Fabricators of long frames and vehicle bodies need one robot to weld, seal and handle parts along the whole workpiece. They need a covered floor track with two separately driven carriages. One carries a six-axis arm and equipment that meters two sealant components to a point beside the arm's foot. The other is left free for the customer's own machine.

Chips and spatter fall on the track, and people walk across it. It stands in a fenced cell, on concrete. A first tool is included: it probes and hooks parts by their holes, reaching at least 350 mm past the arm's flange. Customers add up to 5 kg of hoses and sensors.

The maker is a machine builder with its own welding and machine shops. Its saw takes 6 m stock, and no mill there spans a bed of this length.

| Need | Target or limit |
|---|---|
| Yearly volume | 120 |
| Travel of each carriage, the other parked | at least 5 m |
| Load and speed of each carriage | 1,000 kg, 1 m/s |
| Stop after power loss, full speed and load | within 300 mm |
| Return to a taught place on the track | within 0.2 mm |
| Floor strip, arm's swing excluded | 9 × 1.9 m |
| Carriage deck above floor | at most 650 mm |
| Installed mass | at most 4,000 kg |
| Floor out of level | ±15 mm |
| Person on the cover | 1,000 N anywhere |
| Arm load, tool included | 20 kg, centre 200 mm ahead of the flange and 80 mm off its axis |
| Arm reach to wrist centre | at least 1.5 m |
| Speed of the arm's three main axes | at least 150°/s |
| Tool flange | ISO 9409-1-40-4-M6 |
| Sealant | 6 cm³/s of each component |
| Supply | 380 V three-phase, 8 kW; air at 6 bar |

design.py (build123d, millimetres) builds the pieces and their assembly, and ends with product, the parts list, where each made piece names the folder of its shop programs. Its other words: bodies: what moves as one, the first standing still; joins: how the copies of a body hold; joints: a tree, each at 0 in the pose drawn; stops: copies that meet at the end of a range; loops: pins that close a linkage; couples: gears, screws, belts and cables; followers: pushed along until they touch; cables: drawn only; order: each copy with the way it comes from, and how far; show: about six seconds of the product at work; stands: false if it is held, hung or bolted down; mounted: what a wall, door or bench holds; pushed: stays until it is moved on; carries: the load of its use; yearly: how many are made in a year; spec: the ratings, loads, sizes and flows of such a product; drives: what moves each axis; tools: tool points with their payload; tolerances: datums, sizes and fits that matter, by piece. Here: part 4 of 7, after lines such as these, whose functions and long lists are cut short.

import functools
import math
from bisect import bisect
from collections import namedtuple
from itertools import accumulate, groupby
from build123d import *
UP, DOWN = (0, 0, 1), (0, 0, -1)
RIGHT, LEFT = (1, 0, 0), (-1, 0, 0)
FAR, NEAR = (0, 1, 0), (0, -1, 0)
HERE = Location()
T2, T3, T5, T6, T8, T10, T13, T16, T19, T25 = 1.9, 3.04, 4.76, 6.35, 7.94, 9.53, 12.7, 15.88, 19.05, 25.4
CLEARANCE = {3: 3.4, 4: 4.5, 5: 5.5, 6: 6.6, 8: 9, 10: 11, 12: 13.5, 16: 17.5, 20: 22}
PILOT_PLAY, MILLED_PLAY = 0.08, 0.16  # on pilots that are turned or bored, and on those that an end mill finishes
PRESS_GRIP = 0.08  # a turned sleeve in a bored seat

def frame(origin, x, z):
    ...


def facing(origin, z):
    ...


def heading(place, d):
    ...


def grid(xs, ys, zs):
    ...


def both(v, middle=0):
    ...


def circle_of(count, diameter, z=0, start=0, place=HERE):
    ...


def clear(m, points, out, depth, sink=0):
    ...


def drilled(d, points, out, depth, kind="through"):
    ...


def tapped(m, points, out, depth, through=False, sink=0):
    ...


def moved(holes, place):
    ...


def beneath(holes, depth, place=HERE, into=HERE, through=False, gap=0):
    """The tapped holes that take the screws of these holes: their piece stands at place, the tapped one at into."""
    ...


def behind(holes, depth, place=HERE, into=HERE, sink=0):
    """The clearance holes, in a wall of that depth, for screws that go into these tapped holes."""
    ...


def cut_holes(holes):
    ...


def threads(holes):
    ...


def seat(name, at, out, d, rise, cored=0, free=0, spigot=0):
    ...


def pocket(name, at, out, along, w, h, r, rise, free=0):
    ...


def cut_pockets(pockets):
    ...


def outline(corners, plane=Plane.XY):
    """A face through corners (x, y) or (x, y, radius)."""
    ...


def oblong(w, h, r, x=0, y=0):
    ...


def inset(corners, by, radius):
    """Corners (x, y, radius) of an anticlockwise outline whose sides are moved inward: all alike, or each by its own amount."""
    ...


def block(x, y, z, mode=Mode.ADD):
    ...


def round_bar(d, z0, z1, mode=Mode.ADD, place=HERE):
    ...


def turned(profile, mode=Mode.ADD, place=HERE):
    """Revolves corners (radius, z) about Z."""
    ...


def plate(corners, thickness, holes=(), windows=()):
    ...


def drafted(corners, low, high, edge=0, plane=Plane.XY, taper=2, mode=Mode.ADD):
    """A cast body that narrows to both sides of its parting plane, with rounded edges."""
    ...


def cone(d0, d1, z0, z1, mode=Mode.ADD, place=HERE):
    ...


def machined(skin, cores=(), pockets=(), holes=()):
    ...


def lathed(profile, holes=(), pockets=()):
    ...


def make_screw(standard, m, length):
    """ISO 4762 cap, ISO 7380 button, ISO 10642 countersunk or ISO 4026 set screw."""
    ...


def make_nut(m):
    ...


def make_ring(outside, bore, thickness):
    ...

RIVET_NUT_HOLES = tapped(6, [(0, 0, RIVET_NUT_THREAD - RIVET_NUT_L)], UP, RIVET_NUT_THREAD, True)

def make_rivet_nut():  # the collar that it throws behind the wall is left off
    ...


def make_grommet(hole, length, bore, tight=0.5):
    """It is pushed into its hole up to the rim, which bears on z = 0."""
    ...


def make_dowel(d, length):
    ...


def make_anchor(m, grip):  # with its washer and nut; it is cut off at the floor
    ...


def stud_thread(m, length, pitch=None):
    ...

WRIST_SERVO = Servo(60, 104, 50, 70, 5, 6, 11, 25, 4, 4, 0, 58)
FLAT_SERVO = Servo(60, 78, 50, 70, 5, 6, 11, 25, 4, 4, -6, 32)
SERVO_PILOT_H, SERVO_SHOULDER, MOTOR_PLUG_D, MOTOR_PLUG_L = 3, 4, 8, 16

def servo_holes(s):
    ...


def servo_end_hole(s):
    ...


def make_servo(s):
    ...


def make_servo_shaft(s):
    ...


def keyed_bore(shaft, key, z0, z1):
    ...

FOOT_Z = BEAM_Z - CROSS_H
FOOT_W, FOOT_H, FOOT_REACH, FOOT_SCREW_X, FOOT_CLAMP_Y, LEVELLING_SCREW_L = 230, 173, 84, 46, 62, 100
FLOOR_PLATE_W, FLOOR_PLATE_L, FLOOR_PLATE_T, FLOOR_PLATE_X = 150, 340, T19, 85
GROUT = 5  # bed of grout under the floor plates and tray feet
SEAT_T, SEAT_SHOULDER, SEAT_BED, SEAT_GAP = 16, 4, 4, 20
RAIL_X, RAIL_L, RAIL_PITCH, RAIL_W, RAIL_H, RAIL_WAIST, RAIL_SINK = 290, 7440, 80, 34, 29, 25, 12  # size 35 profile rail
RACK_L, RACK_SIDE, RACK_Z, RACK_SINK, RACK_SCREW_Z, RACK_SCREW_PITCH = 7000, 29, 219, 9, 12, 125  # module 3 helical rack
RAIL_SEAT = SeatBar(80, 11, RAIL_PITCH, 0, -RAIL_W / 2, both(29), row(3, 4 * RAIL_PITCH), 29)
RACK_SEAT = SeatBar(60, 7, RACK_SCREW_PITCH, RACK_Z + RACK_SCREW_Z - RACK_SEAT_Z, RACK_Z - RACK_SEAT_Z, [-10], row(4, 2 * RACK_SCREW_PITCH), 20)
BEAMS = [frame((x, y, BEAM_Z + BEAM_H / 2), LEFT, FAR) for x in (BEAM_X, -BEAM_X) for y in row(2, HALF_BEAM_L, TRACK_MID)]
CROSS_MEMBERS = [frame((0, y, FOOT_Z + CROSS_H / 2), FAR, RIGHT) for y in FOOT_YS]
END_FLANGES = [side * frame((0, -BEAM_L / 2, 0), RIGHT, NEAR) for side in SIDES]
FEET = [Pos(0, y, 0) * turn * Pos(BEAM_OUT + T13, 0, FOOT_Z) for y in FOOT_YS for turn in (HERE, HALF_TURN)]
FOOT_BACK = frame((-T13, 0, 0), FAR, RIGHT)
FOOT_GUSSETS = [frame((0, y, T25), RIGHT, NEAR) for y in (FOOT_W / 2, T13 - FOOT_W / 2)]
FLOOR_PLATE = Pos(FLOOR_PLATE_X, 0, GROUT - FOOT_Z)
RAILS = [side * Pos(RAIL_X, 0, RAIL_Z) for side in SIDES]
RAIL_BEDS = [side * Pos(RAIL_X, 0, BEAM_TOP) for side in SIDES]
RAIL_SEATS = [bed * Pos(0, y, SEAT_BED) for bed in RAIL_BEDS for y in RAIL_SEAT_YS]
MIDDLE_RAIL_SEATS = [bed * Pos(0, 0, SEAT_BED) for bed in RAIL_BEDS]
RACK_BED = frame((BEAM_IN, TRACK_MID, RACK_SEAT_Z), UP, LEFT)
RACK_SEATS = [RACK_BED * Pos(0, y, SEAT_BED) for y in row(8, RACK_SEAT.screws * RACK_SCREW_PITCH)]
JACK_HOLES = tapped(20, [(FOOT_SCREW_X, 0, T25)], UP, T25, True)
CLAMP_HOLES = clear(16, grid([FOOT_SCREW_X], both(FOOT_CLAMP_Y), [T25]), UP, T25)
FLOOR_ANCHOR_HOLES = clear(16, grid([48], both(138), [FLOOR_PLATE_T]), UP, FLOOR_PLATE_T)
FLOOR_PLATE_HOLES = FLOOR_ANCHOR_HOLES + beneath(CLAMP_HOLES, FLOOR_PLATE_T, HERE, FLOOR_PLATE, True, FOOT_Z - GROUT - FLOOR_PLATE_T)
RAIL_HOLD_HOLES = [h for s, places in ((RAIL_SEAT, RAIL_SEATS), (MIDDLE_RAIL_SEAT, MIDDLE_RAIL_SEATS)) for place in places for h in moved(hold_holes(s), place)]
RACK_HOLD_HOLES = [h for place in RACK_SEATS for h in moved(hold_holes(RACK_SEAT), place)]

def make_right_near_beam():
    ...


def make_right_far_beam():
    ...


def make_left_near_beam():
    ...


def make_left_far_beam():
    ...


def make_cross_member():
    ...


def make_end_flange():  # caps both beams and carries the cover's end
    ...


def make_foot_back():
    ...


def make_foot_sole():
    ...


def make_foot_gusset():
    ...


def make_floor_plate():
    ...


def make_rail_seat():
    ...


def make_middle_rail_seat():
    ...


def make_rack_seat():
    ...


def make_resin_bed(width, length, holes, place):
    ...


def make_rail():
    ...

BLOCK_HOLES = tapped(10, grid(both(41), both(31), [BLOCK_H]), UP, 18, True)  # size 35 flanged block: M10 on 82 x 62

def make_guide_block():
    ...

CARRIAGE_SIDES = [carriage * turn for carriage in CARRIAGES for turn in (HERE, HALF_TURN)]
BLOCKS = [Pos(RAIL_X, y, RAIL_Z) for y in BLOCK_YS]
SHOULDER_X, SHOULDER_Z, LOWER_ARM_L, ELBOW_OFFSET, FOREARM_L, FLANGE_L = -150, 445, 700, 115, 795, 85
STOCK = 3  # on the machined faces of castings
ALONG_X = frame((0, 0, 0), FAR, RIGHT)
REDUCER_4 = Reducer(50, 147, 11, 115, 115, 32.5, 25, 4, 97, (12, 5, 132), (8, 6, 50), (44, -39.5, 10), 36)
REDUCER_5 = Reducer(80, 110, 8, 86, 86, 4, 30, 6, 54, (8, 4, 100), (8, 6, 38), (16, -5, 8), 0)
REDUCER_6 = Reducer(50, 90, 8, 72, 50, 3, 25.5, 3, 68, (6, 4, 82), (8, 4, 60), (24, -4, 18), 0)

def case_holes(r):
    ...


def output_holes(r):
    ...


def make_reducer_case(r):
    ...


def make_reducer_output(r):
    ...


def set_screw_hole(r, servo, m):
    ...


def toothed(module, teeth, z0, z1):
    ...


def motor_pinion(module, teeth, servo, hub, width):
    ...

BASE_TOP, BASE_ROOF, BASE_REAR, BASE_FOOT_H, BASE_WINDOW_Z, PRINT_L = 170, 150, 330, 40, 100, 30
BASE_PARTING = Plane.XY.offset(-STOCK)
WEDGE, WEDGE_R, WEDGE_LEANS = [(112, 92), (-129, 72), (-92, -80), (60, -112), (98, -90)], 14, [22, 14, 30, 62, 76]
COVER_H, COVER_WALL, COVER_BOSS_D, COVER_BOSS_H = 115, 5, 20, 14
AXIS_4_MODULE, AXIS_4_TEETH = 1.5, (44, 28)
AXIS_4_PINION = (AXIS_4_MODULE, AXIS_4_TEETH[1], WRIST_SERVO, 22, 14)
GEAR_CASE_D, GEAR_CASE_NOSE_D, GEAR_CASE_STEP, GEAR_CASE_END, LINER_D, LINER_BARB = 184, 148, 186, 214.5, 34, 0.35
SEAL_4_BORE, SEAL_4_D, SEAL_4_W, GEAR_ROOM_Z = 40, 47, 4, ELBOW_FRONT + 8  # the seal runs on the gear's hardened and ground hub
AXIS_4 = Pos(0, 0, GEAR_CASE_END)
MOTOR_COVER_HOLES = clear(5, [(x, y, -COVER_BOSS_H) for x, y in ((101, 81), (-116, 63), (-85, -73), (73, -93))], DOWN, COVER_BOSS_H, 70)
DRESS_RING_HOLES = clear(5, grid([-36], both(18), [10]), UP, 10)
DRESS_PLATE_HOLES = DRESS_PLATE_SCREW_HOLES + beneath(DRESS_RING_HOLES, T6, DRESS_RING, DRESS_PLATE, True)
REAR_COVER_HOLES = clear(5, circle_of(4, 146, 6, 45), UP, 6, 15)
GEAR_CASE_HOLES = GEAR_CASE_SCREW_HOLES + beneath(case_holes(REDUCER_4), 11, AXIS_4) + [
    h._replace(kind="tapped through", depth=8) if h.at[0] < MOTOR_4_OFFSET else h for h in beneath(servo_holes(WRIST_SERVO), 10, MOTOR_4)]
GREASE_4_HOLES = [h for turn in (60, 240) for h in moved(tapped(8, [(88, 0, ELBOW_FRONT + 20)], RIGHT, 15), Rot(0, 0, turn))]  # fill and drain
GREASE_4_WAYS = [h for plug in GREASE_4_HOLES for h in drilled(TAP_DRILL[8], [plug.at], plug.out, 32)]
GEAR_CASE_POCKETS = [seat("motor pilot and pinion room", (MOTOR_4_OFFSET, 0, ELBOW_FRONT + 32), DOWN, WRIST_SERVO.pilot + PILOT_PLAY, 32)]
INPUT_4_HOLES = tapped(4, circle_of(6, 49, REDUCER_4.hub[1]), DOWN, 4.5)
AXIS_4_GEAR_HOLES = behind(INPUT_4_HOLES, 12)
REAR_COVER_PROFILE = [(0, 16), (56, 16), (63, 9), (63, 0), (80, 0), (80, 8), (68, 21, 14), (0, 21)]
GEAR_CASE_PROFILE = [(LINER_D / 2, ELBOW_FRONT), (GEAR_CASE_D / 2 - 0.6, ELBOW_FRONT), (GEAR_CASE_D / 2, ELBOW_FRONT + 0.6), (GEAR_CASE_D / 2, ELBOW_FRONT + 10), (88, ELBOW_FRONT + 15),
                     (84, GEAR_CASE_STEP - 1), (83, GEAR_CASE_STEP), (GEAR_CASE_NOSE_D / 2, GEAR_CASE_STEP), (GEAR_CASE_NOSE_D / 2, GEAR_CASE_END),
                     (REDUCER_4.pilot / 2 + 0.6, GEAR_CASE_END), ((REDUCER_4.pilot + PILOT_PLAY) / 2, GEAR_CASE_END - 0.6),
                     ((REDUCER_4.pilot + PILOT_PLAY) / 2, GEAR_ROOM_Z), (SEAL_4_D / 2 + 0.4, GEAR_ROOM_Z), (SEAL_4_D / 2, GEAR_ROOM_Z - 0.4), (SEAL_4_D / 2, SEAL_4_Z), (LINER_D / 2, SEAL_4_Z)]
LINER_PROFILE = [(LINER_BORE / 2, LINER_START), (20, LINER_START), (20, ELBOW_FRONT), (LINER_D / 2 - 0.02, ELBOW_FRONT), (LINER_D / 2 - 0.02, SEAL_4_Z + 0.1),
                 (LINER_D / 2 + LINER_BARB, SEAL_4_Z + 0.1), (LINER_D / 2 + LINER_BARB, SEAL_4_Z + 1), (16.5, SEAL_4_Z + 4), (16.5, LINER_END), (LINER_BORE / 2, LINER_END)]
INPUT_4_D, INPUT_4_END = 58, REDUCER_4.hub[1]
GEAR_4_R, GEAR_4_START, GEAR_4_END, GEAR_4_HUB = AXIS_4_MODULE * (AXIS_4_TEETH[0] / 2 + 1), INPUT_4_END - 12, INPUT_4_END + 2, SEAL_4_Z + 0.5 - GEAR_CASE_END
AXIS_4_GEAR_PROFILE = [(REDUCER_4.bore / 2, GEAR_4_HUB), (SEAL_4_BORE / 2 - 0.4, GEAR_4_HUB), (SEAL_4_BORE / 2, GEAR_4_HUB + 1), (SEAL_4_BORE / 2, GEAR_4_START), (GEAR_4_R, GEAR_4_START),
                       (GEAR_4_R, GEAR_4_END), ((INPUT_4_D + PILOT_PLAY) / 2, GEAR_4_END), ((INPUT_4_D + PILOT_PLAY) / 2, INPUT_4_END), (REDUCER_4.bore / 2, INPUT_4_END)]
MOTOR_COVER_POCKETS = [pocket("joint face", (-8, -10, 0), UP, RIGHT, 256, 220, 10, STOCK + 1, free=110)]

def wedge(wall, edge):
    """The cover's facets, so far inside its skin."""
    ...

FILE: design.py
@functools.cache
def motor_cover_skin():
    with BuildPart() as part:
        add(wedge(0, 4))
        for h in MOTOR_COVER_HOLES[::3]:  # where the facets lean most, the screws' bosses stand out of them
            turned([(0, STOCK), (COVER_BOSS_D / 2 - 0.5, STOCK), (COVER_BOSS_D / 2 - 1.5, -COVER_BOSS_H - 7, 2), (0, -COVER_BOSS_H - 7)], place=Pos(*h.at[:2]))
    return part.part


@functools.cache
def motor_cover_core():
    with BuildPart() as part:
        add(wedge(COVER_WALL, 3))
        drafted(inset(WEDGE, COVER_WALL + 1, WEDGE_R - COVER_WALL), 0, 20, 0, Plane.XY.offset(STOCK))
        for h in MOTOR_COVER_HOLES:
            turned([(0, 30), (COVER_BOSS_D / 2 + 2, 30), (COVER_BOSS_D / 2 - 1.5, -COVER_H), (0, -COVER_H)], Mode.SUBTRACT, Pos(*h.at[:2]))
    return part.part


def make_motor_cover():
    return machined(motor_cover_skin(), [motor_cover_core()], MOTOR_COVER_POCKETS, MOTOR_COVER_HOLES)


def make_rear_cover():
    return lathed(REAR_COVER_PROFILE, REAR_COVER_HOLES)


def make_dress_plate():
    return plate([(-128, 134, 4), (40, 100, 20), (142, 100, 4), (142, 243, 4), (-128, 243, 4)], T6, DRESS_PLATE_HOLES)


def make_dress_ring():
    with BuildPart() as part:
        turned([(44, -19, 6), (68, -19, 6), (68, 19, 6), (44, 19, 6)], place=facing((0, 0, 70), RIGHT))
        block((-48, 17), both(30), (0, 10))
        cut_holes(DRESS_RING_HOLES)
    return part.part


def make_gear_case():
    return lathed(GEAR_CASE_PROFILE, GEAR_CASE_HOLES + GREASE_4_HOLES + GREASE_4_WAYS, GEAR_CASE_POCKETS)


def make_hub_seal():
    r, rim = SEAL_4_BORE / 2, SEAL_4_D / 2
    return lathed([(r + 1, 0), (rim - 0.4, 0), (rim, 0.4), (rim, SEAL_4_W), (rim - 1.2, SEAL_4_W), (rim - 1.2, 1.2), (r + 1.5, 1.2), (r + 1, 3.6), (r, 3.2)])


def make_cable_liner():
    return lathed(LINER_PROFILE)


def make_reducer_4_input():
    d, start, end = REDUCER_4.hub
    with BuildPart() as part:
        round_bar(d, start, end)
        round_bar(INPUT_4_D, start, -REDUCER_4.depth - 0.4)
        round_bar(REDUCER_4.bore, start, end, Mode.SUBTRACT)
        cut_holes(INPUT_4_HOLES)
    return part.part

def make_axis_4_gear():
    with BuildPart() as part:
        toothed(AXIS_4_MODULE, AXIS_4_TEETH[0], GEAR_4_START, GEAR_4_END)
        turned([*AXIS_4_GEAR_PROFILE[:4], (REDUCER_4.bore / 2, GEAR_4_START)])
        round_bar(REDUCER_4.bore, GEAR_4_START, INPUT_4_END, Mode.SUBTRACT)
        round_bar(INPUT_4_D + PILOT_PLAY, INPUT_4_END, GEAR_4_END, Mode.SUBTRACT)
        cut_holes(AXIS_4_GEAR_HOLES)
    return part.part


def make_axis_4_pinion():
    return motor_pinion(*AXIS_4_PINION)


# ---------------------------------------------------------------- forearm

HUB_START, HUB_FACE, HUB_END, WRIST_JOINT = GEAR_CASE_STEP + 2, GEAR_CASE_END + REDUCER_4.rise, 300, -180
HUB_R, HUB_WALL, NECK_Z, NECK_R, FLAT_Y, FLAT_ZS = 83, 6, 322, 47, 38, (362, 552)
# Inside the hub's bell the tube runs on to the reducer; its screws go in through the bore, on a long bit
HUB_BOSS_R, HUB_FLOOR, HUB_PILOT_H, HUB_SEAT_R = 54, 16, 3, 31
TUBE_END, SPIGOT_D, SPIGOT_L, TUBE_SCREW, TUBE_FLANGE = FOREARM_L + WRIST_JOINT, 86, 3, 38.5, 14
TUBE_FLANGE_R, TUBE_BORE_R = 62, 36
WRIST_BUNDLE_D, COIL_R, COIL_TURNS, COIL_PITCH, COIL_BUSH_L = 15, 23, 6, 40, 12  # the wrist's cables lie in a coil that is gripped at both ends and winds up as axis 4 turns

TUBE_FRONT_HOLES = clear(6, grid(both(TUBE_SCREW), both(TUBE_SCREW), [TUBE_END - TUBE_FLANGE]), DOWN, TUBE_FLANGE)
HUB_REDUCER_HOLES = behind(output_holes(REDUCER_4), HUB_FLOOR, AXIS_4)
# What the lathe leaves of the casting: the spigot for the wrist, the bell's rim, and the reducer's seat
FOREARM_PROFILE = [(REDUCER_4.bore / 2, TUBE_END + SPIGOT_L), (SPIGOT_D / 2 - 0.5, TUBE_END + SPIGOT_L), (SPIGOT_D / 2, TUBE_END + SPIGOT_L - 0.5), (SPIGOT_D / 2, TUBE_END),
                   (TUBE_FLANGE_R + 1, TUBE_END), (TUBE_FLANGE_R + 1, NECK_Z), (HUB_R + 1, NECK_Z), (HUB_R + 1, HUB_START), (HUB_BOSS_R + 2, HUB_START), (HUB_BOSS_R + 2, HUB_FACE - HUB_PILOT_H),
                   (REDUCER_4.output / 2 + 0.5, HUB_FACE - HUB_PILOT_H), ((REDUCER_4.output + PILOT_PLAY) / 2, HUB_FACE - HUB_PILOT_H + 0.5), ((REDUCER_4.output + PILOT_PLAY) / 2, HUB_FACE),
                   (REDUCER_4.bore / 2, HUB_FACE)]
FOREARM_POCKETS = [pocket("screw seat", (math.copysign(45, h.at[0]), math.copysign(32.5, h.at[1]), h.at[2] + 19 * h.out[2]), FAR if h.at[1] > 0 else NEAR, RIGHT, 34, 38, 5, 26)
                   for h in TUBE_FRONT_HOLES]


def flatten_sides(y, run_out):
    for side in (1, -1):
        corners = [(side * (y + 14), FLAT_ZS[0] - run_out), (side * y, FLAT_ZS[0], 30), (side * y, FLAT_ZS[1], 30), (side * (y + 28), FLAT_ZS[1] + 2 * run_out)]
        extrude(outline(corners, Plane.YZ), amount=HUB_R, both=True, mode=Mode.SUBTRACT)


@functools.cache
def forearm_skin():
    start, end = HUB_START - STOCK, TUBE_END + SPIGOT_L + STOCK
    with BuildPart() as part:
        turned([(0, start - 3), (HUB_R, start), (HUB_R - 1, HUB_END - 6, 26), (NECK_R, NECK_Z, 14), (NECK_R - 2, TUBE_END - 52, 40),
                (TUBE_FLANGE_R, TUBE_END - 24, 24), (TUBE_FLANGE_R, end), (0, end + 2.5)])
        flatten_sides(FLAT_Y, 22)
    return part.part


@functools.cache
def forearm_core():
    floor, stem = HUB_FACE + HUB_FLOOR + 2, REDUCER_4.bore / 2 - STOCK
    with BuildPart() as part:
        turned([(0, HUB_FACE - 10), (stem, HUB_FACE - 10), (stem, floor), (TUBE_BORE_R, floor + 1, 4), (TUBE_BORE_R, TUBE_END + 45), (0, TUBE_END + 48)])
        flatten_sides(FLAT_Y - HUB_WALL - 1, 30)
        turned([(0, HUB_START - 48), (HUB_R - HUB_WALL + 2, HUB_START - 45), (HUB_R - HUB_WALL - 2, HUB_END - 14, 8), (HUB_BOSS_R + 2, HUB_END - 6, 6),
                (HUB_BOSS_R, HUB_FACE - HUB_PILOT_H - STOCK), (0, HUB_FACE - HUB_PILOT_H - STOCK + 2)])
    return part.part


def make_forearm():
    with BuildPart() as part:
        add(forearm_skin())
        add(forearm_core(), mode=Mode.SUBTRACT)
        turned(FOREARM_PROFILE, Mode.INTERSECT)
        round_bar(2 * HUB_SEAT_R, HUB_FACE + HUB_FLOOR, HUB_FACE + HUB_FLOOR + STOCK + 1, Mode.SUBTRACT)
        cut_pockets(FOREARM_POCKETS)
        cut_holes(TUBE_FRONT_HOLES + HUB_REDUCER_HOLES)
    return part.part


# ---------------------------------------------------------------- wrist

WRIST_R, WRIST_HALF, FORK_HALF, FORK_ROOT, WRIST_BACK = 69, 77, 47, -77, -170
MOTOR_5_X, MOTOR_5_Z, REDUCER_5_Z = -120, -66, -72
BELT_PITCH, BELT_W, PULLEY_TEETH, PULLEY_FACE, PULLEY_FLANGE, PULLEY_HUB_L = 3, 9, 32, 10.3, 1.2, 7  # HTD 3M
PULLEY_R, PULLEY_L = PULLEY_TEETH * BELT_PITCH / 2 / math.pi, PULLEY_HUB_L + PULLEY_FACE + 2 * PULLEY_FLANGE
BELT_TEETH = PULLEY_TEETH - 2 * MOTOR_5_X // BELT_PITCH
BELT_Z = MOTOR_5_Z - SERVO_SHOULDER - PULLEY_HUB_L - PULLEY_FLANGE - PULLEY_FACE / 2
BEARING_BORE, BEARING_D, BEARING_W, BEARING_Z, BEARING_GRIP = 40, 52, 7, 50, 0.01  # the second bearing of axis 5: a light press on both seats, which its C3 clearance takes up
CIRCLIP_GROOVE_D, CIRCLIP_SLOT, CIRCLIP_T, CIRCLIP_B, CIRCLIP_LUG, CIRCLIP_GAP, CIRCLIP_ROOM = 37.5, 1.85, 1.75, 4.4, 6, 5.6, 56  # DIN 471 for a shaft of 40
CIRCLIP_Z = BEARING_Z + BEARING_W
TRUNNION_END = CIRCLIP_Z + 6
# The bearing's cartridge has play in the fork: it follows the trunnion, and is screwed tight last
CARTRIDGE_D, CARTRIDGE_PLAY, CARTRIDGE_FLANGE, CARTRIDGE_Z, CARTRIDGE_T = 64, 1, 90, 63, 5
TILT_REAR, TILT_FRONT, TILT_HALF, TILT_HIGH, TILT_ROOM, TRUNNION_D, MOTOR_6_PLATE_T = -53, 32, 44, 48, 62, 50, 8
WRIST_COVER_T, WRIST_COVER_H, WRIST_COVER_WALL = 5, 26, 4

AXIS_5 = Pos(0, 0, REDUCER_5_Z)
MOTOR_5 = frame((MOTOR_5_X, 0, MOTOR_5_Z), RIGHT, DOWN)
IN_BELT = Rot(0, 0, 180 / PULLEY_TEETH)
PULLEYS = [MOTOR_5 * IN_BELT * Pos(0, 0, SERVO_SHOULDER), Pos(0, 0, BELT_Z - PULLEY_L + PULLEY_FLANGE + PULLEY_FACE / 2) * IN_BELT]
WRIST_COVERS = [frame((0, 0, way[2] * WRIST_HALF), RIGHT, way) for way in (DOWN, UP)]
MOTOR_6 = Pos(0, 0, TILT_FRONT)
WRIST_PLATE = Pos(MOTOR_5_X / 2, 0, WRIST_COVER_H)
AXIS_6 = Pos(0, 0, TILT_FRONT + MOTOR_6_PLATE_T)

WRIST_COVER_HOLES = clear(4, [*circle_of(8, 122, WRIST_COVER_T, 22.5)[:3], *circle_of(8, 122, WRIST_COVER_T, 22.5)[5:], *grid((-85, -146), both(56), [WRIST_COVER_T])], UP, WRIST_COVER_T)
WRIST_PLATE_HOLES = clear(3, grid(both(MOTOR_5_X / 2), [0], [T2]), UP, T2)
WRIST_PLATE_TAPS = beneath(WRIST_PLATE_HOLES, WRIST_COVER_WALL, WRIST_PLATE, through=True)
CARTRIDGE_HOLES = clear(5, circle_of(6, 77, CARTRIDGE_Z + CARTRIDGE_T), UP, CARTRIDGE_T)
MOTOR_5_SLOT_HOLES = clear(4, grid(both(20), both(41), [T6]), UP, T6)
MOTOR_5_PLATE_HOLES = beneath(servo_holes(WRIST_SERVO), T6, through=True)
PULLEY_HOLES = tapped(4, [(0, 12, PULLEY_HUB_L / 2)], FAR, 7, True)
INPUT_6_HOLES = set_screw_hole(REDUCER_6, FLAT_SERVO, 4)
WRIST_HOLES = ([h for place in WRIST_COVERS for h in beneath(WRIST_COVER_HOLES, 8, place)] + beneath(case_holes(REDUCER_5), 10, AXIS_5) + beneath(CARTRIDGE_HOLES, 12)
               + beneath(MOTOR_5_SLOT_HOLES, 9, MOTOR_5) + beneath(TUBE_FRONT_HOLES, 13, Pos(-FOREARM_L, 0, 0) * ALONG_X))
WRIST_POCKETS = [*[pocket("cover seat", (-52, 0, place.position.Z), heading(place, UP), RIGHT, 256, 152, 10, STOCK + 1) for place in WRIST_COVERS],
                 seat("reducer seat", (0, 0, REDUCER_5_Z + REDUCER_5.thick), DOWN, REDUCER_5.flange + 1, WRIST_HALF + REDUCER_5_Z + REDUCER_5.thick, free=76),
                 seat("reducer pilot", (0, 0, 1 - FORK_HALF), DOWN, REDUCER_5.body + PILOT_PLAY, 1 - FORK_HALF - REDUCER_5_Z - REDUCER_5.thick, free=76),
                 pocket("motor plate seat", MOTOR_5.position, DOWN, RIGHT, 76, 100, 10, WRIST_HALF + MOTOR_5_Z, free=60),
                 seat("cartridge seat", (0, 0, CARTRIDGE_Z), UP, CARTRIDGE_FLANGE + 2, WRIST_HALF - CARTRIDGE_Z, free=54),
                 seat("cartridge way", (0, 0, FORK_HALF - 1), UP, CARTRIDGE_D + CARTRIDGE_PLAY, CARTRIDGE_Z - FORK_HALF + 1, free=54),
                 seat("joint face", (WRIST_JOINT, 0, 0), LEFT, 140, 7, free=60),
                 seat("spigot seat", (WRIST_JOINT + SPIGOT_L + 1, 0, 0), LEFT, SPIGOT_D + PILOT_PLAY, SPIGOT_L + 1, free=60)]
WRIST_COVER_POCKETS = [pocket("joint face", (-50, 0, 0), DOWN, RIGHT, 252, 150, 10, STOCK + 1)]
TILT_OUTLINE = [(TILT_REAR, -TILT_HIGH, 14), (TILT_FRONT + 2, -TILT_HIGH), (TILT_FRONT + 2, TILT_HIGH), (TILT_REAR, TILT_HIGH, 14)]
TILT_REDUCER_HOLES = behind(output_holes(REDUCER_5), 4.5, AXIS_5, sink=7)
MOTOR_6_SCREW_HOLES = moved([h._replace(at=(*h.at[:2], 0), depth=MOTOR_6_PLATE_T) for h in case_holes(REDUCER_6)], AXIS_6)
MOTOR_6_PLATE_HOLES = MOTOR_6_SCREW_HOLES + beneath(servo_holes(FLAT_SERVO), MOTOR_6_PLATE_T, MOTOR_6, through=True)
TILT_HOLES = TILT_REDUCER_HOLES + beneath(MOTOR_6_SCREW_HOLES, 10, ALONG_X)
TILT_POCKETS = [seat("motor plate seat", (TILT_FRONT, 0, 0), RIGHT, REDUCER_6.flange + MILLED_PLAY, 2.5),
                pocket("motor room", (TILT_REAR + 6, 0, 0), RIGHT, FAR, TILT_ROOM, TILT_ROOM, 10, TILT_FRONT - TILT_REAR - 6),
                seat("trunnion seat", (0, 0, TILT_ROOM / 2 - 1), UP, TRUNNION_D, TILT_HALF - TILT_ROOM / 2 + 1),
                seat("reducer seat", (0, 0, REDUCER_5_Z + REDUCER_5.rise), DOWN, REDUCER_5.output + MILLED_PLAY, 2.5)]
TRUNNION_PROFILE = [(14, 33), (TRUNNION_D / 2 - 0.5, 33), ((TRUNNION_D + PRESS_GRIP) / 2, 34.5), ((TRUNNION_D + PRESS_GRIP) / 2, TILT_HALF), (26.5, TILT_HALF), (26.5, TILT_HALF + 2),
                    (21.5, TILT_HALF + 3), (21.5, BEARING_Z), ((BEARING_BORE + BEARING_GRIP) / 2, BEARING_Z), ((BEARING_BORE + BEARING_GRIP) / 2, CIRCLIP_Z),
                    (CIRCLIP_GROOVE_D / 2, CIRCLIP_Z), (CIRCLIP_GROOVE_D / 2, CIRCLIP_Z + CIRCLIP_SLOT), ((BEARING_BORE + BEARING_GRIP) / 2, CIRCLIP_Z + CIRCLIP_SLOT),
                    ((BEARING_BORE + BEARING_GRIP) / 2, TRUNNION_END - 0.5), (BEARING_BORE / 2 - 0.5, TRUNNION_END), (14, TRUNNION_END)]
CARTRIDGE_PROFILE = [(BEARING_D / 2 - 1.5, FORK_HALF + 1), (CARTRIDGE_D / 2 - 0.5, FORK_HALF + 1), (CARTRIDGE_D / 2, FORK_HALF + 1.5), (CARTRIDGE_D / 2, CARTRIDGE_Z), (CARTRIDGE_FLANGE / 2, CARTRIDGE_Z),
                     (CARTRIDGE_FLANGE / 2, CARTRIDGE_Z + CARTRIDGE_T), (CIRCLIP_ROOM / 2, CARTRIDGE_Z + CARTRIDGE_T), (CIRCLIP_ROOM / 2, CIRCLIP_Z + 0.5), (BEARING_D / 2 + 0.5, CIRCLIP_Z + 0.5),
                     ((BEARING_D - BEARING_GRIP) / 2, CIRCLIP_Z), ((BEARING_D - BEARING_GRIP) / 2, BEARING_Z - 0.5), (BEARING_D / 2 - 1.5, BEARING_Z - 0.5)]
MOTOR_6_PLATE_PROFILE = [((FLAT_SERVO.pilot + PILOT_PLAY) / 2, TILT_FRONT), (REDUCER_6.flange / 2 - 0.5, TILT_FRONT), (REDUCER_6.flange / 2, TILT_FRONT + 0.5),
                         (REDUCER_6.flange / 2, TILT_FRONT + MOTOR_6_PLATE_T), ((FLAT_SERVO.pilot + PILOT_PLAY) / 2, TILT_FRONT + MOTOR_6_PLATE_T)]


def wrist_outline(inset):
    r = WRIST_R - inset
    return [(WRIST_BACK + inset, 4 - r, 22 - inset), (r, -r - 1, r - 2), (r, r + 1, r - 2), (WRIST_BACK + inset, r - 4, 22 - inset)]


@functools.cache
def wrist_skin():
    with BuildPart() as part:
        drafted(wrist_outline(0), -WRIST_HALF - STOCK, WRIST_HALF + STOCK, 2, taper=1.5)
        turned([(0, WRIST_JOINT - STOCK - 3), (TUBE_FLANGE_R, WRIST_JOINT - STOCK), (TUBE_FLANGE_R, WRIST_BACK + 20), (0, WRIST_BACK + 20)], place=ALONG_X)
    return part.part


@functools.cache
def wrist_core():
    with BuildPart() as part:
        drafted(oblong(74, 110, 12, MOTOR_5_X - 3), MOTOR_5_Z + 15, WRIST_HALF - 11, 6, taper=1)
        drafted(oblong(72, 72, 12, MOTOR_5_X - 1), -WRIST_HALF - PRINT_L, WRIST_HALF + PRINT_L, taper=1.5)
        turned([(0, WRIST_JOINT - PRINT_L - 6), (33, WRIST_JOINT - PRINT_L - 3), (33, MOTOR_5_X), (0, MOTOR_5_X)], place=ALONG_X)
    return part.part


@functools.cache
def fork_core():
    with BuildPart() as part:
        drafted(oblong(WRIST_R + PRINT_L - FORK_ROOT, 2 * (WRIST_R + PRINT_L), 10, (WRIST_R + PRINT_L + FORK_ROOT) / 2), -FORK_HALF, FORK_HALF, 5)
        cone(80, 76, 1 - FORK_HALF, -WRIST_HALF - PRINT_L)
        cone(59, 55, FORK_HALF - 1, WRIST_HALF + PRINT_L)
    return part.part


def make_wrist_housing():
    return machined(wrist_skin(), [wrist_core(), fork_core()], WRIST_POCKETS, WRIST_HOLES)


@functools.cache
def wrist_cover_skin():
    with BuildPart() as part:
        drafted(wrist_outline(2), 0, WRIST_COVER_T + STOCK, 1.5, BASE_PARTING, 3)
        drafted(oblong(54 - MOTOR_5_X, 54, 22, MOTOR_5_X / 2), 0, WRIST_COVER_H, 6, taper=3)
    return part.part


@functools.cache
def wrist_cover_core():
    with BuildPart() as part:
        drafted(oblong(45 - MOTOR_5_X, 45, 18, MOTOR_5_X / 2), -16, WRIST_COVER_H - WRIST_COVER_WALL + STOCK, 3, BASE_PARTING, 3)
    return part.part


def make_wrist_cover():
    return machined(wrist_cover_skin(), [wrist_cover_core()], WRIST_COVER_POCKETS, WRIST_COVER_HOLES + WRIST_PLATE_TAPS)


def make_wrist_plate():
    return plate(oblong(20 - MOTOR_5_X, 34, 6), T2, WRIST_PLATE_HOLES)


def make_motor_5_plate():
    with BuildPart() as part:
        extrude(outline(oblong(68, 96, 10)), amount=T6)
        round_bar(WRIST_SERVO.pilot + 0.3, 0, T6, Mode.SUBTRACT)
        with BuildSketch() as slots:  # they tighten the belt
            with Locations(*[h.at[:2] for h in MOTOR_5_SLOT_HOLES]):
                SlotCenterToCenter(5, CLEARANCE[4])
        extrude(amount=T6, mode=Mode.SUBTRACT)
        cut_holes(MOTOR_5_PLATE_HOLES)
    return part.part


def make_reducer_5_input():
    d, start, end = REDUCER_5.hub
    with BuildPart() as part:
        round_bar(d, start, end)
        round_bar(WRIST_SERVO.shaft, start - PULLEY_L, start)
        block((0, WRIST_SERVO.shaft / 2 + 0.4 * WRIST_SERVO.key), both(WRIST_SERVO.key / 2), (start - PULLEY_L + 2, start - 2))
    return part.part


def make_pulley():
    tip, far_flange = PULLEY_R - 0.38, PULLEY_L - PULLEY_FLANGE
    with BuildPart() as part:
        with BuildSketch(Plane.XY.offset(PULLEY_HUB_L)):
            Circle(tip)
            with PolarLocations(tip, PULLEY_TEETH):
                RectangleRounded(2.6, 2.1, 0.8, mode=Mode.SUBTRACT)
        extrude(amount=PULLEY_L - PULLEY_HUB_L)
        round_bar(24, 0, PULLEY_HUB_L)
        round_bar(35, PULLEY_HUB_L, PULLEY_HUB_L + PULLEY_FLANGE)
        round_bar(35, far_flange, PULLEY_L)
        keyed_bore(WRIST_SERVO.shaft, WRIST_SERVO.key, 0, PULLEY_L)
        cut_holes(PULLEY_HOLES)
    return part.part


def make_belt():
    span, half_turn = -MOTOR_5_X, math.pi * PULLEY_R

    def at(s, out):
        side, s = divmod(s, span + half_turn)
        turn = max(s - span, 0) / PULLEY_R
        x, y = min(s, span) - span / 2 + (PULLEY_R + out) * math.sin(turn), (PULLEY_R + out) * math.cos(turn)
        return (-x, -y) if side else (x, y)

    tooth = [(-1.05, -0.38), (-0.8, -1.1), (-0.35, -1.52), (0.35, -1.52), (0.8, -1.1), (1.05, -0.38)]
    with BuildPart() as part:
        with BuildSketch():
            SlotCenterToCenter(span, 2 * (PULLEY_R + 0.8))
            Polygon(*[at((k + 0.5) * BELT_PITCH + u, out) for k in range(BELT_TEETH) for u, out in tooth][::-1], align=None, mode=Mode.SUBTRACT)
        extrude(amount=BELT_W / 2, both=True)
    return part.part


def make_tilt_housing():
    with BuildPart() as part:
        extrude(outline(TILT_OUTLINE), amount=TILT_HALF, both=True)
        cut_pockets(TILT_POCKETS)
        cut_holes(TILT_HOLES)
    return part.part


def make_trunnion():
    return lathed(TRUNNION_PROFILE)


def make_bearing_cartridge():
    return lathed(CARTRIDGE_PROFILE, CARTRIDGE_HOLES)


def make_motor_plug():
    return lathed([(0, 0), (MOTOR_PLUG_D / 2, 0), (MOTOR_PLUG_D / 2, MOTOR_PLUG_L, 0.8), (0, MOTOR_PLUG_L)])


def make_bearing_ring(outer):
    middle = (BEARING_D + BEARING_BORE) / 2
    return make_ring(BEARING_D, middle + 0.1, BEARING_W) if outer else make_ring(middle, BEARING_BORE, BEARING_W)


def make_circlip():
    """Sprung into its groove, with the gap toward -y."""
    inner, lug_w, hole = CIRCLIP_GROOVE_D / 2, 5, 2.5
    across = (CIRCLIP_GAP + lug_w) / 2
    with BuildPart() as part:
        with BuildSketch():
            with Locations((0, 0.2 * CIRCLIP_B)):
                Circle(inner + 0.8 * CIRCLIP_B)
            with Locations(*grid(both(across), [-0.6 * inner], [0])):
                Rectangle(lug_w, inner + CIRCLIP_LUG, align=(Align.CENTER, Align.MAX))
            Circle(inner + CIRCLIP_LUG, mode=Mode.INTERSECT)
            Circle(inner, mode=Mode.SUBTRACT)
            Rectangle(CIRCLIP_GAP, inner + 2 * CIRCLIP_LUG, align=(Align.CENTER, Align.MAX), mode=Mode.SUBTRACT)
            with Locations(*grid(both(across), [-math.sqrt((inner + CIRCLIP_LUG - hole) ** 2 - across**2)], [0])):
                Circle(hole / 2, mode=Mode.SUBTRACT)
        extrude(amount=CIRCLIP_T)
    return part.part


def make_motor_6_plate():
    return lathed(MOTOR_6_PLATE_PROFILE, MOTOR_6_PLATE_HOLES)


# ---------------------------------------------------------------- tool flange and tool

OUTPUT_6_Z = TILT_FRONT + MOTOR_6_PLATE_T + REDUCER_6.rise
FLANGE_D, FLANGE_PILOT, FLANGE_CIRCLE, FLANGE_PIN = 50, 25, 40, 6  # ISO 9409-1-40-4-M6
ADAPTER_R, ADAPTER_END, ADAPTER_BORE, ADAPTER_FLOOR, LID_R, LID_END = 70, 142, 96, 17, 74, 151
HEAD_FLANGE_R, HEAD_FLANGE_END, HEAD_R, HEAD_END = 66, 160, 45, 197
BAR_BACK, BAR_END, BAR_HALF, COLLAR_END, ROD_END, ROD_D, TIP_L, PIN_D, PIN_L = -48, 230, 32, 246, 500, 26, 18, 24, 96
END_BLOCK_L, BLOCK_TOP, FRONT_BLOCK_X, FRONT_BLOCK_L, FRONT_BLOCK_W = 35, 165, 74, 52, 50
PAD_START, PAD_L, PAD_LEAN = 104, 60, 15
ROD_THREAD_L, PIN_THREAD_L = 40, 15  # M16 in the bar; M10 on the pins and under the tip. All are set with thread lock


def on_pad(along, below=0):
    """A point on the bar's slanted end."""
    lean = math.radians(PAD_LEAN)
    return (PAD_START + along * math.cos(lean) - below * math.sin(lean), HEAD_END + along * math.sin(lean) + below * math.cos(lean))


TOOL_BAR = frame((0, BAR_HALF, 0), RIGHT, NEAR)
TOOL_BAR_OUTLINE = [(BAR_BACK, HEAD_END), on_pad(0), on_pad(PAD_L), on_pad(PAD_L, 10), (PAD_START + 46, BAR_END), (BAR_BACK, BAR_END)]
PAD_WAY = (math.sin(math.radians(PAD_LEAN)), -math.cos(math.radians(PAD_LEAN)), 0)
END_BLOCK = frame((BAR_BACK, 0, (BLOCK_TOP + BAR_END) / 2), UP, LEFT)
FRONT_BLOCK = frame((FRONT_BLOCK_X, 0, HEAD_END), RIGHT, DOWN)

FLANGE_SCREW_HOLES = behind(output_holes(REDUCER_6), 6, AXIS_6)
FLANGE_TOOL_HOLES = tapped(6, circle_of(4, FLANGE_CIRCLE, FLANGE_L, 45), UP, 11)
TOOL_FLANGE_HOLES = FLANGE_SCREW_HOLES + FLANGE_TOOL_HOLES + drilled(FLANGE_PIN, [(FLANGE_CIRCLE / 2, 0, FLANGE_L)], UP, 8, "reamed")
ADAPTER_SCREW_HOLES = behind(FLANGE_TOOL_HOLES, ADAPTER_FLOOR)
HEAD_SCREW_HOLES = clear(6, circle_of(4, 116, HEAD_FLANGE_END, 45), UP, HEAD_FLANGE_END - LID_END)
LID_HOLES = [h._replace(at=(*h.at[:2], LID_END), depth=LID_END - ADAPTER_END) for h in HEAD_SCREW_HOLES]
ADAPTER_HOLES = ADAPTER_SCREW_HOLES + beneath(LID_HOLES, 15) + drilled(FLANGE_PIN + 0.1, [(FLANGE_CIRCLE / 2, 0, FLANGE_L + ADAPTER_FLOOR)], UP, ADAPTER_FLOOR)
HEAD_BAR_HOLES = tapped(6, grid(both(31), both(21), [HEAD_END]), UP, 14)
HEAD_PORT_HOLES = tapped(12, [(0, -HEAD_R, HEAD_END - 15)], NEAR, 12)
TOOL_HEAD_HOLES = HEAD_SCREW_HOLES + HEAD_BAR_HOLES + HEAD_PORT_HOLES
BAR_SCREW_HOLES = behind(HEAD_BAR_HOLES, BAR_END - HEAD_END - 9, into=TOOL_BAR, sink=9)
END_BLOCK_HOLES = clear(6, grid([(HEAD_END - BLOCK_TOP) / 2], both(10), [END_BLOCK_L - 7]), UP, END_BLOCK_L - 7, 7)
FRONT_BLOCK_HOLES = clear(6, grid([8], both(13), [HEAD_END - BLOCK_TOP - 8]), UP, HEAD_END - BLOCK_TOP - 8, 8)
PIN_HOLES = tapped(10, [(*on_pad(along), BAR_HALF) for along in (13, 41)], PAD_WAY, PIN_THREAD_L + 1)
BAR_JIG_HOLES = PIN_HOLES + beneath(END_BLOCK_HOLES, 15, END_BLOCK, TOOL_BAR) + beneath(FRONT_BLOCK_HOLES, 14, FRONT_BLOCK, TOOL_BAR)
BAR_SIDE_HOLES = tapped(8, [(-19, HEAD_END + 11, 2 * BAR_HALF)], UP, 12)
TOOL_BAR_HOLES = BAR_SCREW_HOLES + BAR_JIG_HOLES + BAR_SIDE_HOLES + moved(tapped(16, [(0, 0, BAR_END)], UP, BAR_END - HEAD_END, True), TOOL_BAR.inverse())
TOOL_FLANGE_PROFILE = [(0, OUTPUT_6_Z), ((REDUCER_6.output + PILOT_PLAY) / 2, OUTPUT_6_Z), ((REDUCER_6.output + PILOT_PLAY) / 2, OUTPUT_6_Z - 2), (37, OUTPUT_6_Z - 2), (37, OUTPUT_6_Z + 5.5),
                       (36.5, OUTPUT_6_Z + 6), (FLANGE_D / 2, OUTPUT_6_Z + 6), (FLANGE_D / 2, FLANGE_L - 0.5), (FLANGE_D / 2 - 0.5, FLANGE_L), (FLANGE_PILOT / 2 + 0.5, FLANGE_L),
                       (FLANGE_PILOT / 2, FLANGE_L - 0.5), (FLANGE_PILOT / 2, FLANGE_L - 6), (0, FLANGE_L - 6)]
ADAPTER_PROFILE = [(0, FLANGE_L - 5), (FLANGE_PILOT / 2 - 0.5, FLANGE_L - 5), ((FLANGE_PILOT - PILOT_PLAY) / 2, FLANGE_L - 4.5), ((FLANGE_PILOT - PILOT_PLAY) / 2, FLANGE_L), (31, FLANGE_L),
                   (ADAPTER_R, FLANGE_L + 12, 8), (ADAPTER_R, ADAPTER_END), (ADAPTER_BORE / 2 + 0.5, ADAPTER_END), ((ADAPTER_BORE + PILOT_PLAY) / 2, ADAPTER_END - 0.5),
                   ((ADAPTER_BORE + PILOT_PLAY) / 2, FLANGE_L + ADAPTER_FLOOR), (0, FLANGE_L + ADAPTER_FLOOR)]
HEAD_PILOT, TOOL_SPIGOT_L = 50, 3
LID_PROFILE = [((HEAD_PILOT + PILOT_PLAY) / 2, ADAPTER_END - TOOL_SPIGOT_L), (ADAPTER_BORE / 2 - 0.5, ADAPTER_END - TOOL_SPIGOT_L), (ADAPTER_BORE / 2, ADAPTER_END - TOOL_SPIGOT_L + 0.5),
               (ADAPTER_BORE / 2, ADAPTER_END), (LID_R - 1, ADAPTER_END), (LID_R, ADAPTER_END + 1), (LID_R, LID_END - 1), (LID_R - 1, LID_END), (HEAD_PILOT / 2 + 0.5, LID_END),
               ((HEAD_PILOT + PILOT_PLAY) / 2, LID_END - 0.5)]
HEAD_PROFILE = [(0, LID_END - TOOL_SPIGOT_L), (HEAD_PILOT / 2 - 0.5, LID_END - TOOL_SPIGOT_L), (HEAD_PILOT / 2, LID_END - TOOL_SPIGOT_L + 0.5), (HEAD_PILOT / 2, LID_END), (HEAD_FLANGE_R, LID_END),
                (HEAD_FLANGE_R, HEAD_FLANGE_END - 1), (HEAD_FLANGE_R - 1, HEAD_FLANGE_END), (HEAD_R, HEAD_FLANGE_END, 3), (HEAD_R, HEAD_END - 1), (HEAD_R - 1, HEAD_END), (0, HEAD_END)]
COLLAR_PROFILE = [(8.25, BAR_END), (BAR_HALF, BAR_END), (BAR_HALF, BAR_END + 7), (18, COLLAR_END), (8.25, COLLAR_END)]
ROD_PROFILE = [(0, COLLAR_END - ROD_THREAD_L), (6.5, COLLAR_END - ROD_THREAD_L), (8, COLLAR_END - ROD_THREAD_L + 1.5), (8, COLLAR_END - 4), (6.5, COLLAR_END - 4), (6.5, COLLAR_END), (ROD_D / 2, COLLAR_END),
               (ROD_D / 2, ROD_END), (3.8, ROD_END), (3.8, ROD_END + 3), (5, ROD_END + 3), (5, ROD_END + PIN_THREAD_L - 1.1), (3.9, ROD_END + PIN_THREAD_L), (0, ROD_END + PIN_THREAD_L)]
PIN_PROFILE = [(0, -PIN_THREAD_L), (3.9, -PIN_THREAD_L), (5, 1.1 - PIN_THREAD_L), (5, -3), (3.8, -3), (3.8, 0), (PIN_D / 2, 0), (PIN_D / 2, PIN_L - 16), (8, PIN_L - 12), (8, PIN_L - 2), (6, PIN_L), (0, PIN_L)]
TIP_PROFILE = [(0, 0), (16, 0), (17, 1), (17, TIP_L - 3), (14, TIP_L), (0, TIP_L)]
TIP_HOLES = tapped(10, [(0, 0, 0)], DOWN, TIP_L, True)
ROD_TOMMY_HOLES, PIN_TOMMY_HOLES = (drilled(5, [(0, d / 2, z)], FAR, d) for d, z in ((ROD_D, ROD_END - 20), (PIN_D, PIN_L - 26)))  # to tighten them by


def make_tool_flange():
    return lathed(TOOL_FLANGE_PROFILE, TOOL_FLANGE_HOLES)


def make_tool_adapter():
    return lathed(ADAPTER_PROFILE, ADAPTER_HOLES)


def make_adapter_lid():
    return lathed(LID_PROFILE, LID_HOLES)


def make_tool_head():
    return lathed(HEAD_PROFILE, TOOL_HEAD_HOLES)


def make_tool_end_block():
    return plate(oblong(BAR_END - BLOCK_TOP, 2 * BAR_HALF + 6, 0), END_BLOCK_L, END_BLOCK_HOLES)


def make_tool_front_block():
    return plate(oblong(FRONT_BLOCK_L, FRONT_BLOCK_W, 0), HEAD_END - BLOCK_TOP, FRONT_BLOCK_HOLES)


def make_rod_collar():
    return lathed(COLLAR_PROFILE)


def make_tool_bar():
    return plate(TOOL_BAR_OUTLINE, 2 * BAR_HALF, TOOL_BAR_HOLES)


def make_tool_rod():
    return lathed(ROD_PROFILE, ROD_TOMMY_HOLES)


def make_rod_tip():
    return lathed(TIP_PROFILE, TIP_HOLES)


def make_tool_pin():
    return lathed(PIN_PROFILE, PIN_TOMMY_HOLES)


# ---------------------------------------------------------------- parts list

Piece = namedtuple("Piece", "make places bodies entry")
PIECES, JOINS, WAY_IN = {}, [], {}

STEEL, IRON, CAST_ALU, ALU, SHEET_ALU, TEMPERED = "mild steel S235", "cast iron", "aluminium A356", "aluminium 6061-T6", "aluminium 5052-H32", "alloy steel 42CrMo4"
WHITE, OLIVE, ORANGE, BLACK, DARK, GREY = (f"{c} paint" for c in ("#e8eaec", "#6b6a45", "#e8622a", "#222326", "#45413f", "#c4c6c9"))
BED, CARRIAGE, BOTH_CARRIAGES = "bed", "carriage", ("carriage", "second carriage")


def each(parents, *children):
    return [parent * child for parent in parents for child in children]


def on_holes(holes, lift=0):
    return [facing(h.at, h.out) * Pos(0, 0, lift) for h in holes]


def listed(name, make, places, body, entry):
    """The places are shared out evenly among the bodies."""
    bodies = [body] if isinstance(body, str) else body
    PIECES[name] = Piece(make, places, [bodies[k * len(bodies) // len(places)] for k in range(len(places))], entry)


def made(name, make, places, body, finish=WHITE, material=STEEL, holes=(), male=()):
    planned = threads([h for h in holes if h.kind.startswith("tapped")]) + list(male)
    listed(name, make, places, body, {"folder": make.__name__[5:], "material": material, "finish": finish, **({"threads": planned} if planned else {})})


def bought(name, make, places, body, what, material, finish, grams, thread=(), **more):
    listed(name, make, places, body, {"bought": what, "material": material, "finish": finish, "grams": grams, **({"threads": list(thread)} if thread else {}), **more})


def screws(name, length, holes, places, body, standard="ISO4762", lift=0):
    m, WAY_IN[name] = holes[0].m, length + max(h.sink for h in holes) + 2
    finish = "black steel" if standard != "ISO7380" else "stainless steel"
    listed(name, lambda: make_screw(standard, m, length), each(places, *on_holes(holes, lift)), body, {"bought": f"{standard} M{m}x{length}", "finish": finish})


def levelling_screws(name, holes, lift, grams):
    m = holes[0].m
    WAY_IN[name] = LEVELLING_SCREW_L + 2
    bought(name, lambda: make_screw("ISO4762", m, LEVELLING_SCREW_L), each(FEET, *on_holes(holes, lift)), BED, f"fully threaded socket cap screw M{m}, {LEVELLING_SCREW_L} long", "steel", "black steel", grams,
           stud_thread(m, LEVELLING_SCREW_L))


def nuts(name, holes, places, body):
    listed(name, lambda: make_nut(holes[0].m), each(places, *on_holes(holes)), body, {"bought": f"ISO4032 M{holes[0].m}", "finish": "black steel"})


def rivet_nuts(name, holes, places, body):
    bought(name, make_rivet_nut, each(places, *on_holes(holes)), body, "blind rivet nut M6, countersunk head, sheet 1.5-4.5, steel", "steel", "zinc steel", 3.6, threads(RIVET_NUT_HOLES))


def grommets(name, hole, length, bore, places, body, grams):
    bought(name, lambda: make_grommet(hole, length, bore), places, body, f"split push-in rubber grommet for a {hole} hole, {length} long, bore {bore}", "rubber", "black rubber", grams)


def dowels(name, holes, length, places, body, lift):
    d = holes[0].d
    listed(name, lambda: make_dowel(d, length), each(places, *on_holes(holes, lift)), body, {"bought": f"ISO2338 {d}x{length}"})


def end_washer(name, m, place, body, length):
    """The large washer and screw that hold a pinion on its shaft."""
    outside, bore, thickness, grams = {4: (12, 4.3, 1, 0.8), 8: (24, 8.4, 2, 6.2)}[m]
    bought(f"{name} washer", lambda: make_ring(outside, bore, thickness), place, body, f"shaft end washer {outside} x {bore} x {thickness}", "steel", "zinc steel", grams)
    screws(f"{name} screw, thread lock", length, clear(m, [(0, 0, thickness)], UP, thickness), place, body)


def servo(name, s, places, shafts, body, rotor, what, grams, finish=ORANGE):
    what = f"{name.lower()}: AC servo motor {what}, shaft seal, multi-turn absolute encoder, thermal protector"
    bought(name, lambda: make_servo(s), places, body, what, "aluminium and steel", finish, round(0.93 * grams))
    bought(f"{name} shaft", lambda: make_servo_shaft(s), shafts, rotor, what, "steel", "bright steel", round(0.07 * grams), threads(servo_end_hole(s)))


def reducer(axis, r, place, bodies, what, grams, make_input, input_place=None, output_place=None, input_threads=()):
    name = f"Axis {axis} reducer"
    what = f"{what}, {r.ratio} to 1, with output bearing and seal"
    bought(f"{name} case", lambda: make_reducer_case(r), [place], bodies[0], what, "alloy steel", "grey steel", grams[0])
    bought(f"{name} output", lambda: make_reducer_output(r), [output_place or place], bodies[1], what, "bearing steel", "bright steel", grams[1], threads(output_holes(r)))
    bought(f"{name} input", make_input, [input_place or place], bodies[2], what, "alloy steel", "bright steel", grams[2], input_threads)
    screws(f"{name} screw", {1: 40, 2: 40, 3: 30, 4: 20, 5: 16, 6: 25}[axis], case_holes(r), [place], bodies[0])


def names(name, which=None):
    return [f"{name}-{k + 1}" for k in (range(len(PIECES[name].places)) if which is None else which)]


def join(how, many, few):
    """Joins each copy of the first piece to the copy of the second that it belongs to."""
    many, few = (names(n) if isinstance(n, str) else n for n in (many, few))
    JOINS.extend([copy, few[k * len(few) // len(many)], how] for k, copy in enumerate(many))


@functools.cache
def copies(name):
    shape = PIECES[name].make()
    return [place * shape for place in PIECES[name].places]


# Every screw and set screw of the arm and of the carriages' drives is set with medium thread lock, also where its name doesn't say so.

# Bed
BEAM_NAMES = [f"{side} {end} beam" for side in ("Right", "Left") for end in ("near", "far")]

for beam_name, make_beam, beam_place in zip(BEAM_NAMES, (make_right_near_beam, make_right_far_beam, make_left_near_beam, make_left_far_beam), BEAMS):
    made(beam_name, make_beam, [beam_place], BED)
made("Cross member", make_cross_member, CROSS_MEMBERS, BED)
made("End flange", make_end_flange, END_FLANGES, BED)
made("Foot back", make_foot_back, each(FEET, FOOT_BACK), BED)
made("Foot sole", make_foot_sole, FEET, BED, holes=JACK_HOLES)
made("Foot gusset", make_foot_gusset, each(FEET, *FOOT_GUSSETS), BED)
RESIN = f"epoxy chocking resin, poured {SEAT_BED} thick"
bought("Rail seat resin", lambda: make_resin_bed(RAIL_SEAT.width, RAIL_L, RAIL_HOLD_HOLES, RAIL_BEDS[0]), RAIL_BEDS, BED, f"{RESIN} under a rail's seats", "epoxy", "#8a8f94 plastic", 3700)
bought("Rack seat resin", lambda: make_resin_bed(RACK_SEAT.width, RACK_L, RACK_HOLD_HOLES, RACK_BED), [RACK_BED], BED, f"{RESIN} behind the rack's seats", "epoxy", "#8a8f94 plastic", 2600)
made("Rail seat", make_rail_seat, RAIL_SEATS, BED, "blackened steel")
made("Middle rail seat", make_middle_rail_seat, MIDDLE_RAIL_SEATS, BED, "blackened steel")
made("Rack seat", make_rack_seat, RACK_SEATS, BED, "blackened steel")
screws("Seat screw", 20, RAIL_HOLD_HOLES + RACK_HOLD_HOLES, [HERE], BED)
made("Floor plate", make_floor_plate, each(FEET, FLOOR_PLATE), BED, DARK, holes=FLOOR_PLATE_HOLES)
bought("Floor anchor", lambda: make_anchor(16, FLOOR_PLATE_T + GROUT), each(each(FEET, FLOOR_PLATE), *on_holes(FLOOR_ANCHOR_HOLES)), BED, "anchor bolt M16 with nut and washer", "steel", "zinc steel", 110,
       stud_thread(16, FLOOR_PLATE_T + GROUT))
levelling_screws("Jack screw", JACK_HOLES, LEVELLING_SCREW_L + GROUT + FLOOR_PLATE_T - FOOT_Z - T25, 330)
nuts("Jack nut", JACK_HOLES, FEET, BED)
levelling_screws("Clamp screw", CLAMP_HOLES, LEVELLING_SCREW_L + GROUT + 1 - FOOT_Z - T25, 200)
nuts("Clamp nut", CLAMP_HOLES, FEET, BED)
GUIDE = "profile rail and carriage 35, flanged, 49.5 kN"
bought("Rail", make_rail, RAILS, BED, GUIDE, "bearing steel", "ground steel", round(6.3 * RAIL_L))
bought("Guide block", make_guide_block, each(CARRIAGE_SIDES, *BLOCKS), BOTH_CARRIAGES, GUIDE, "bearing steel", "ground steel", 1560, threads(BLOCK_HOLES))
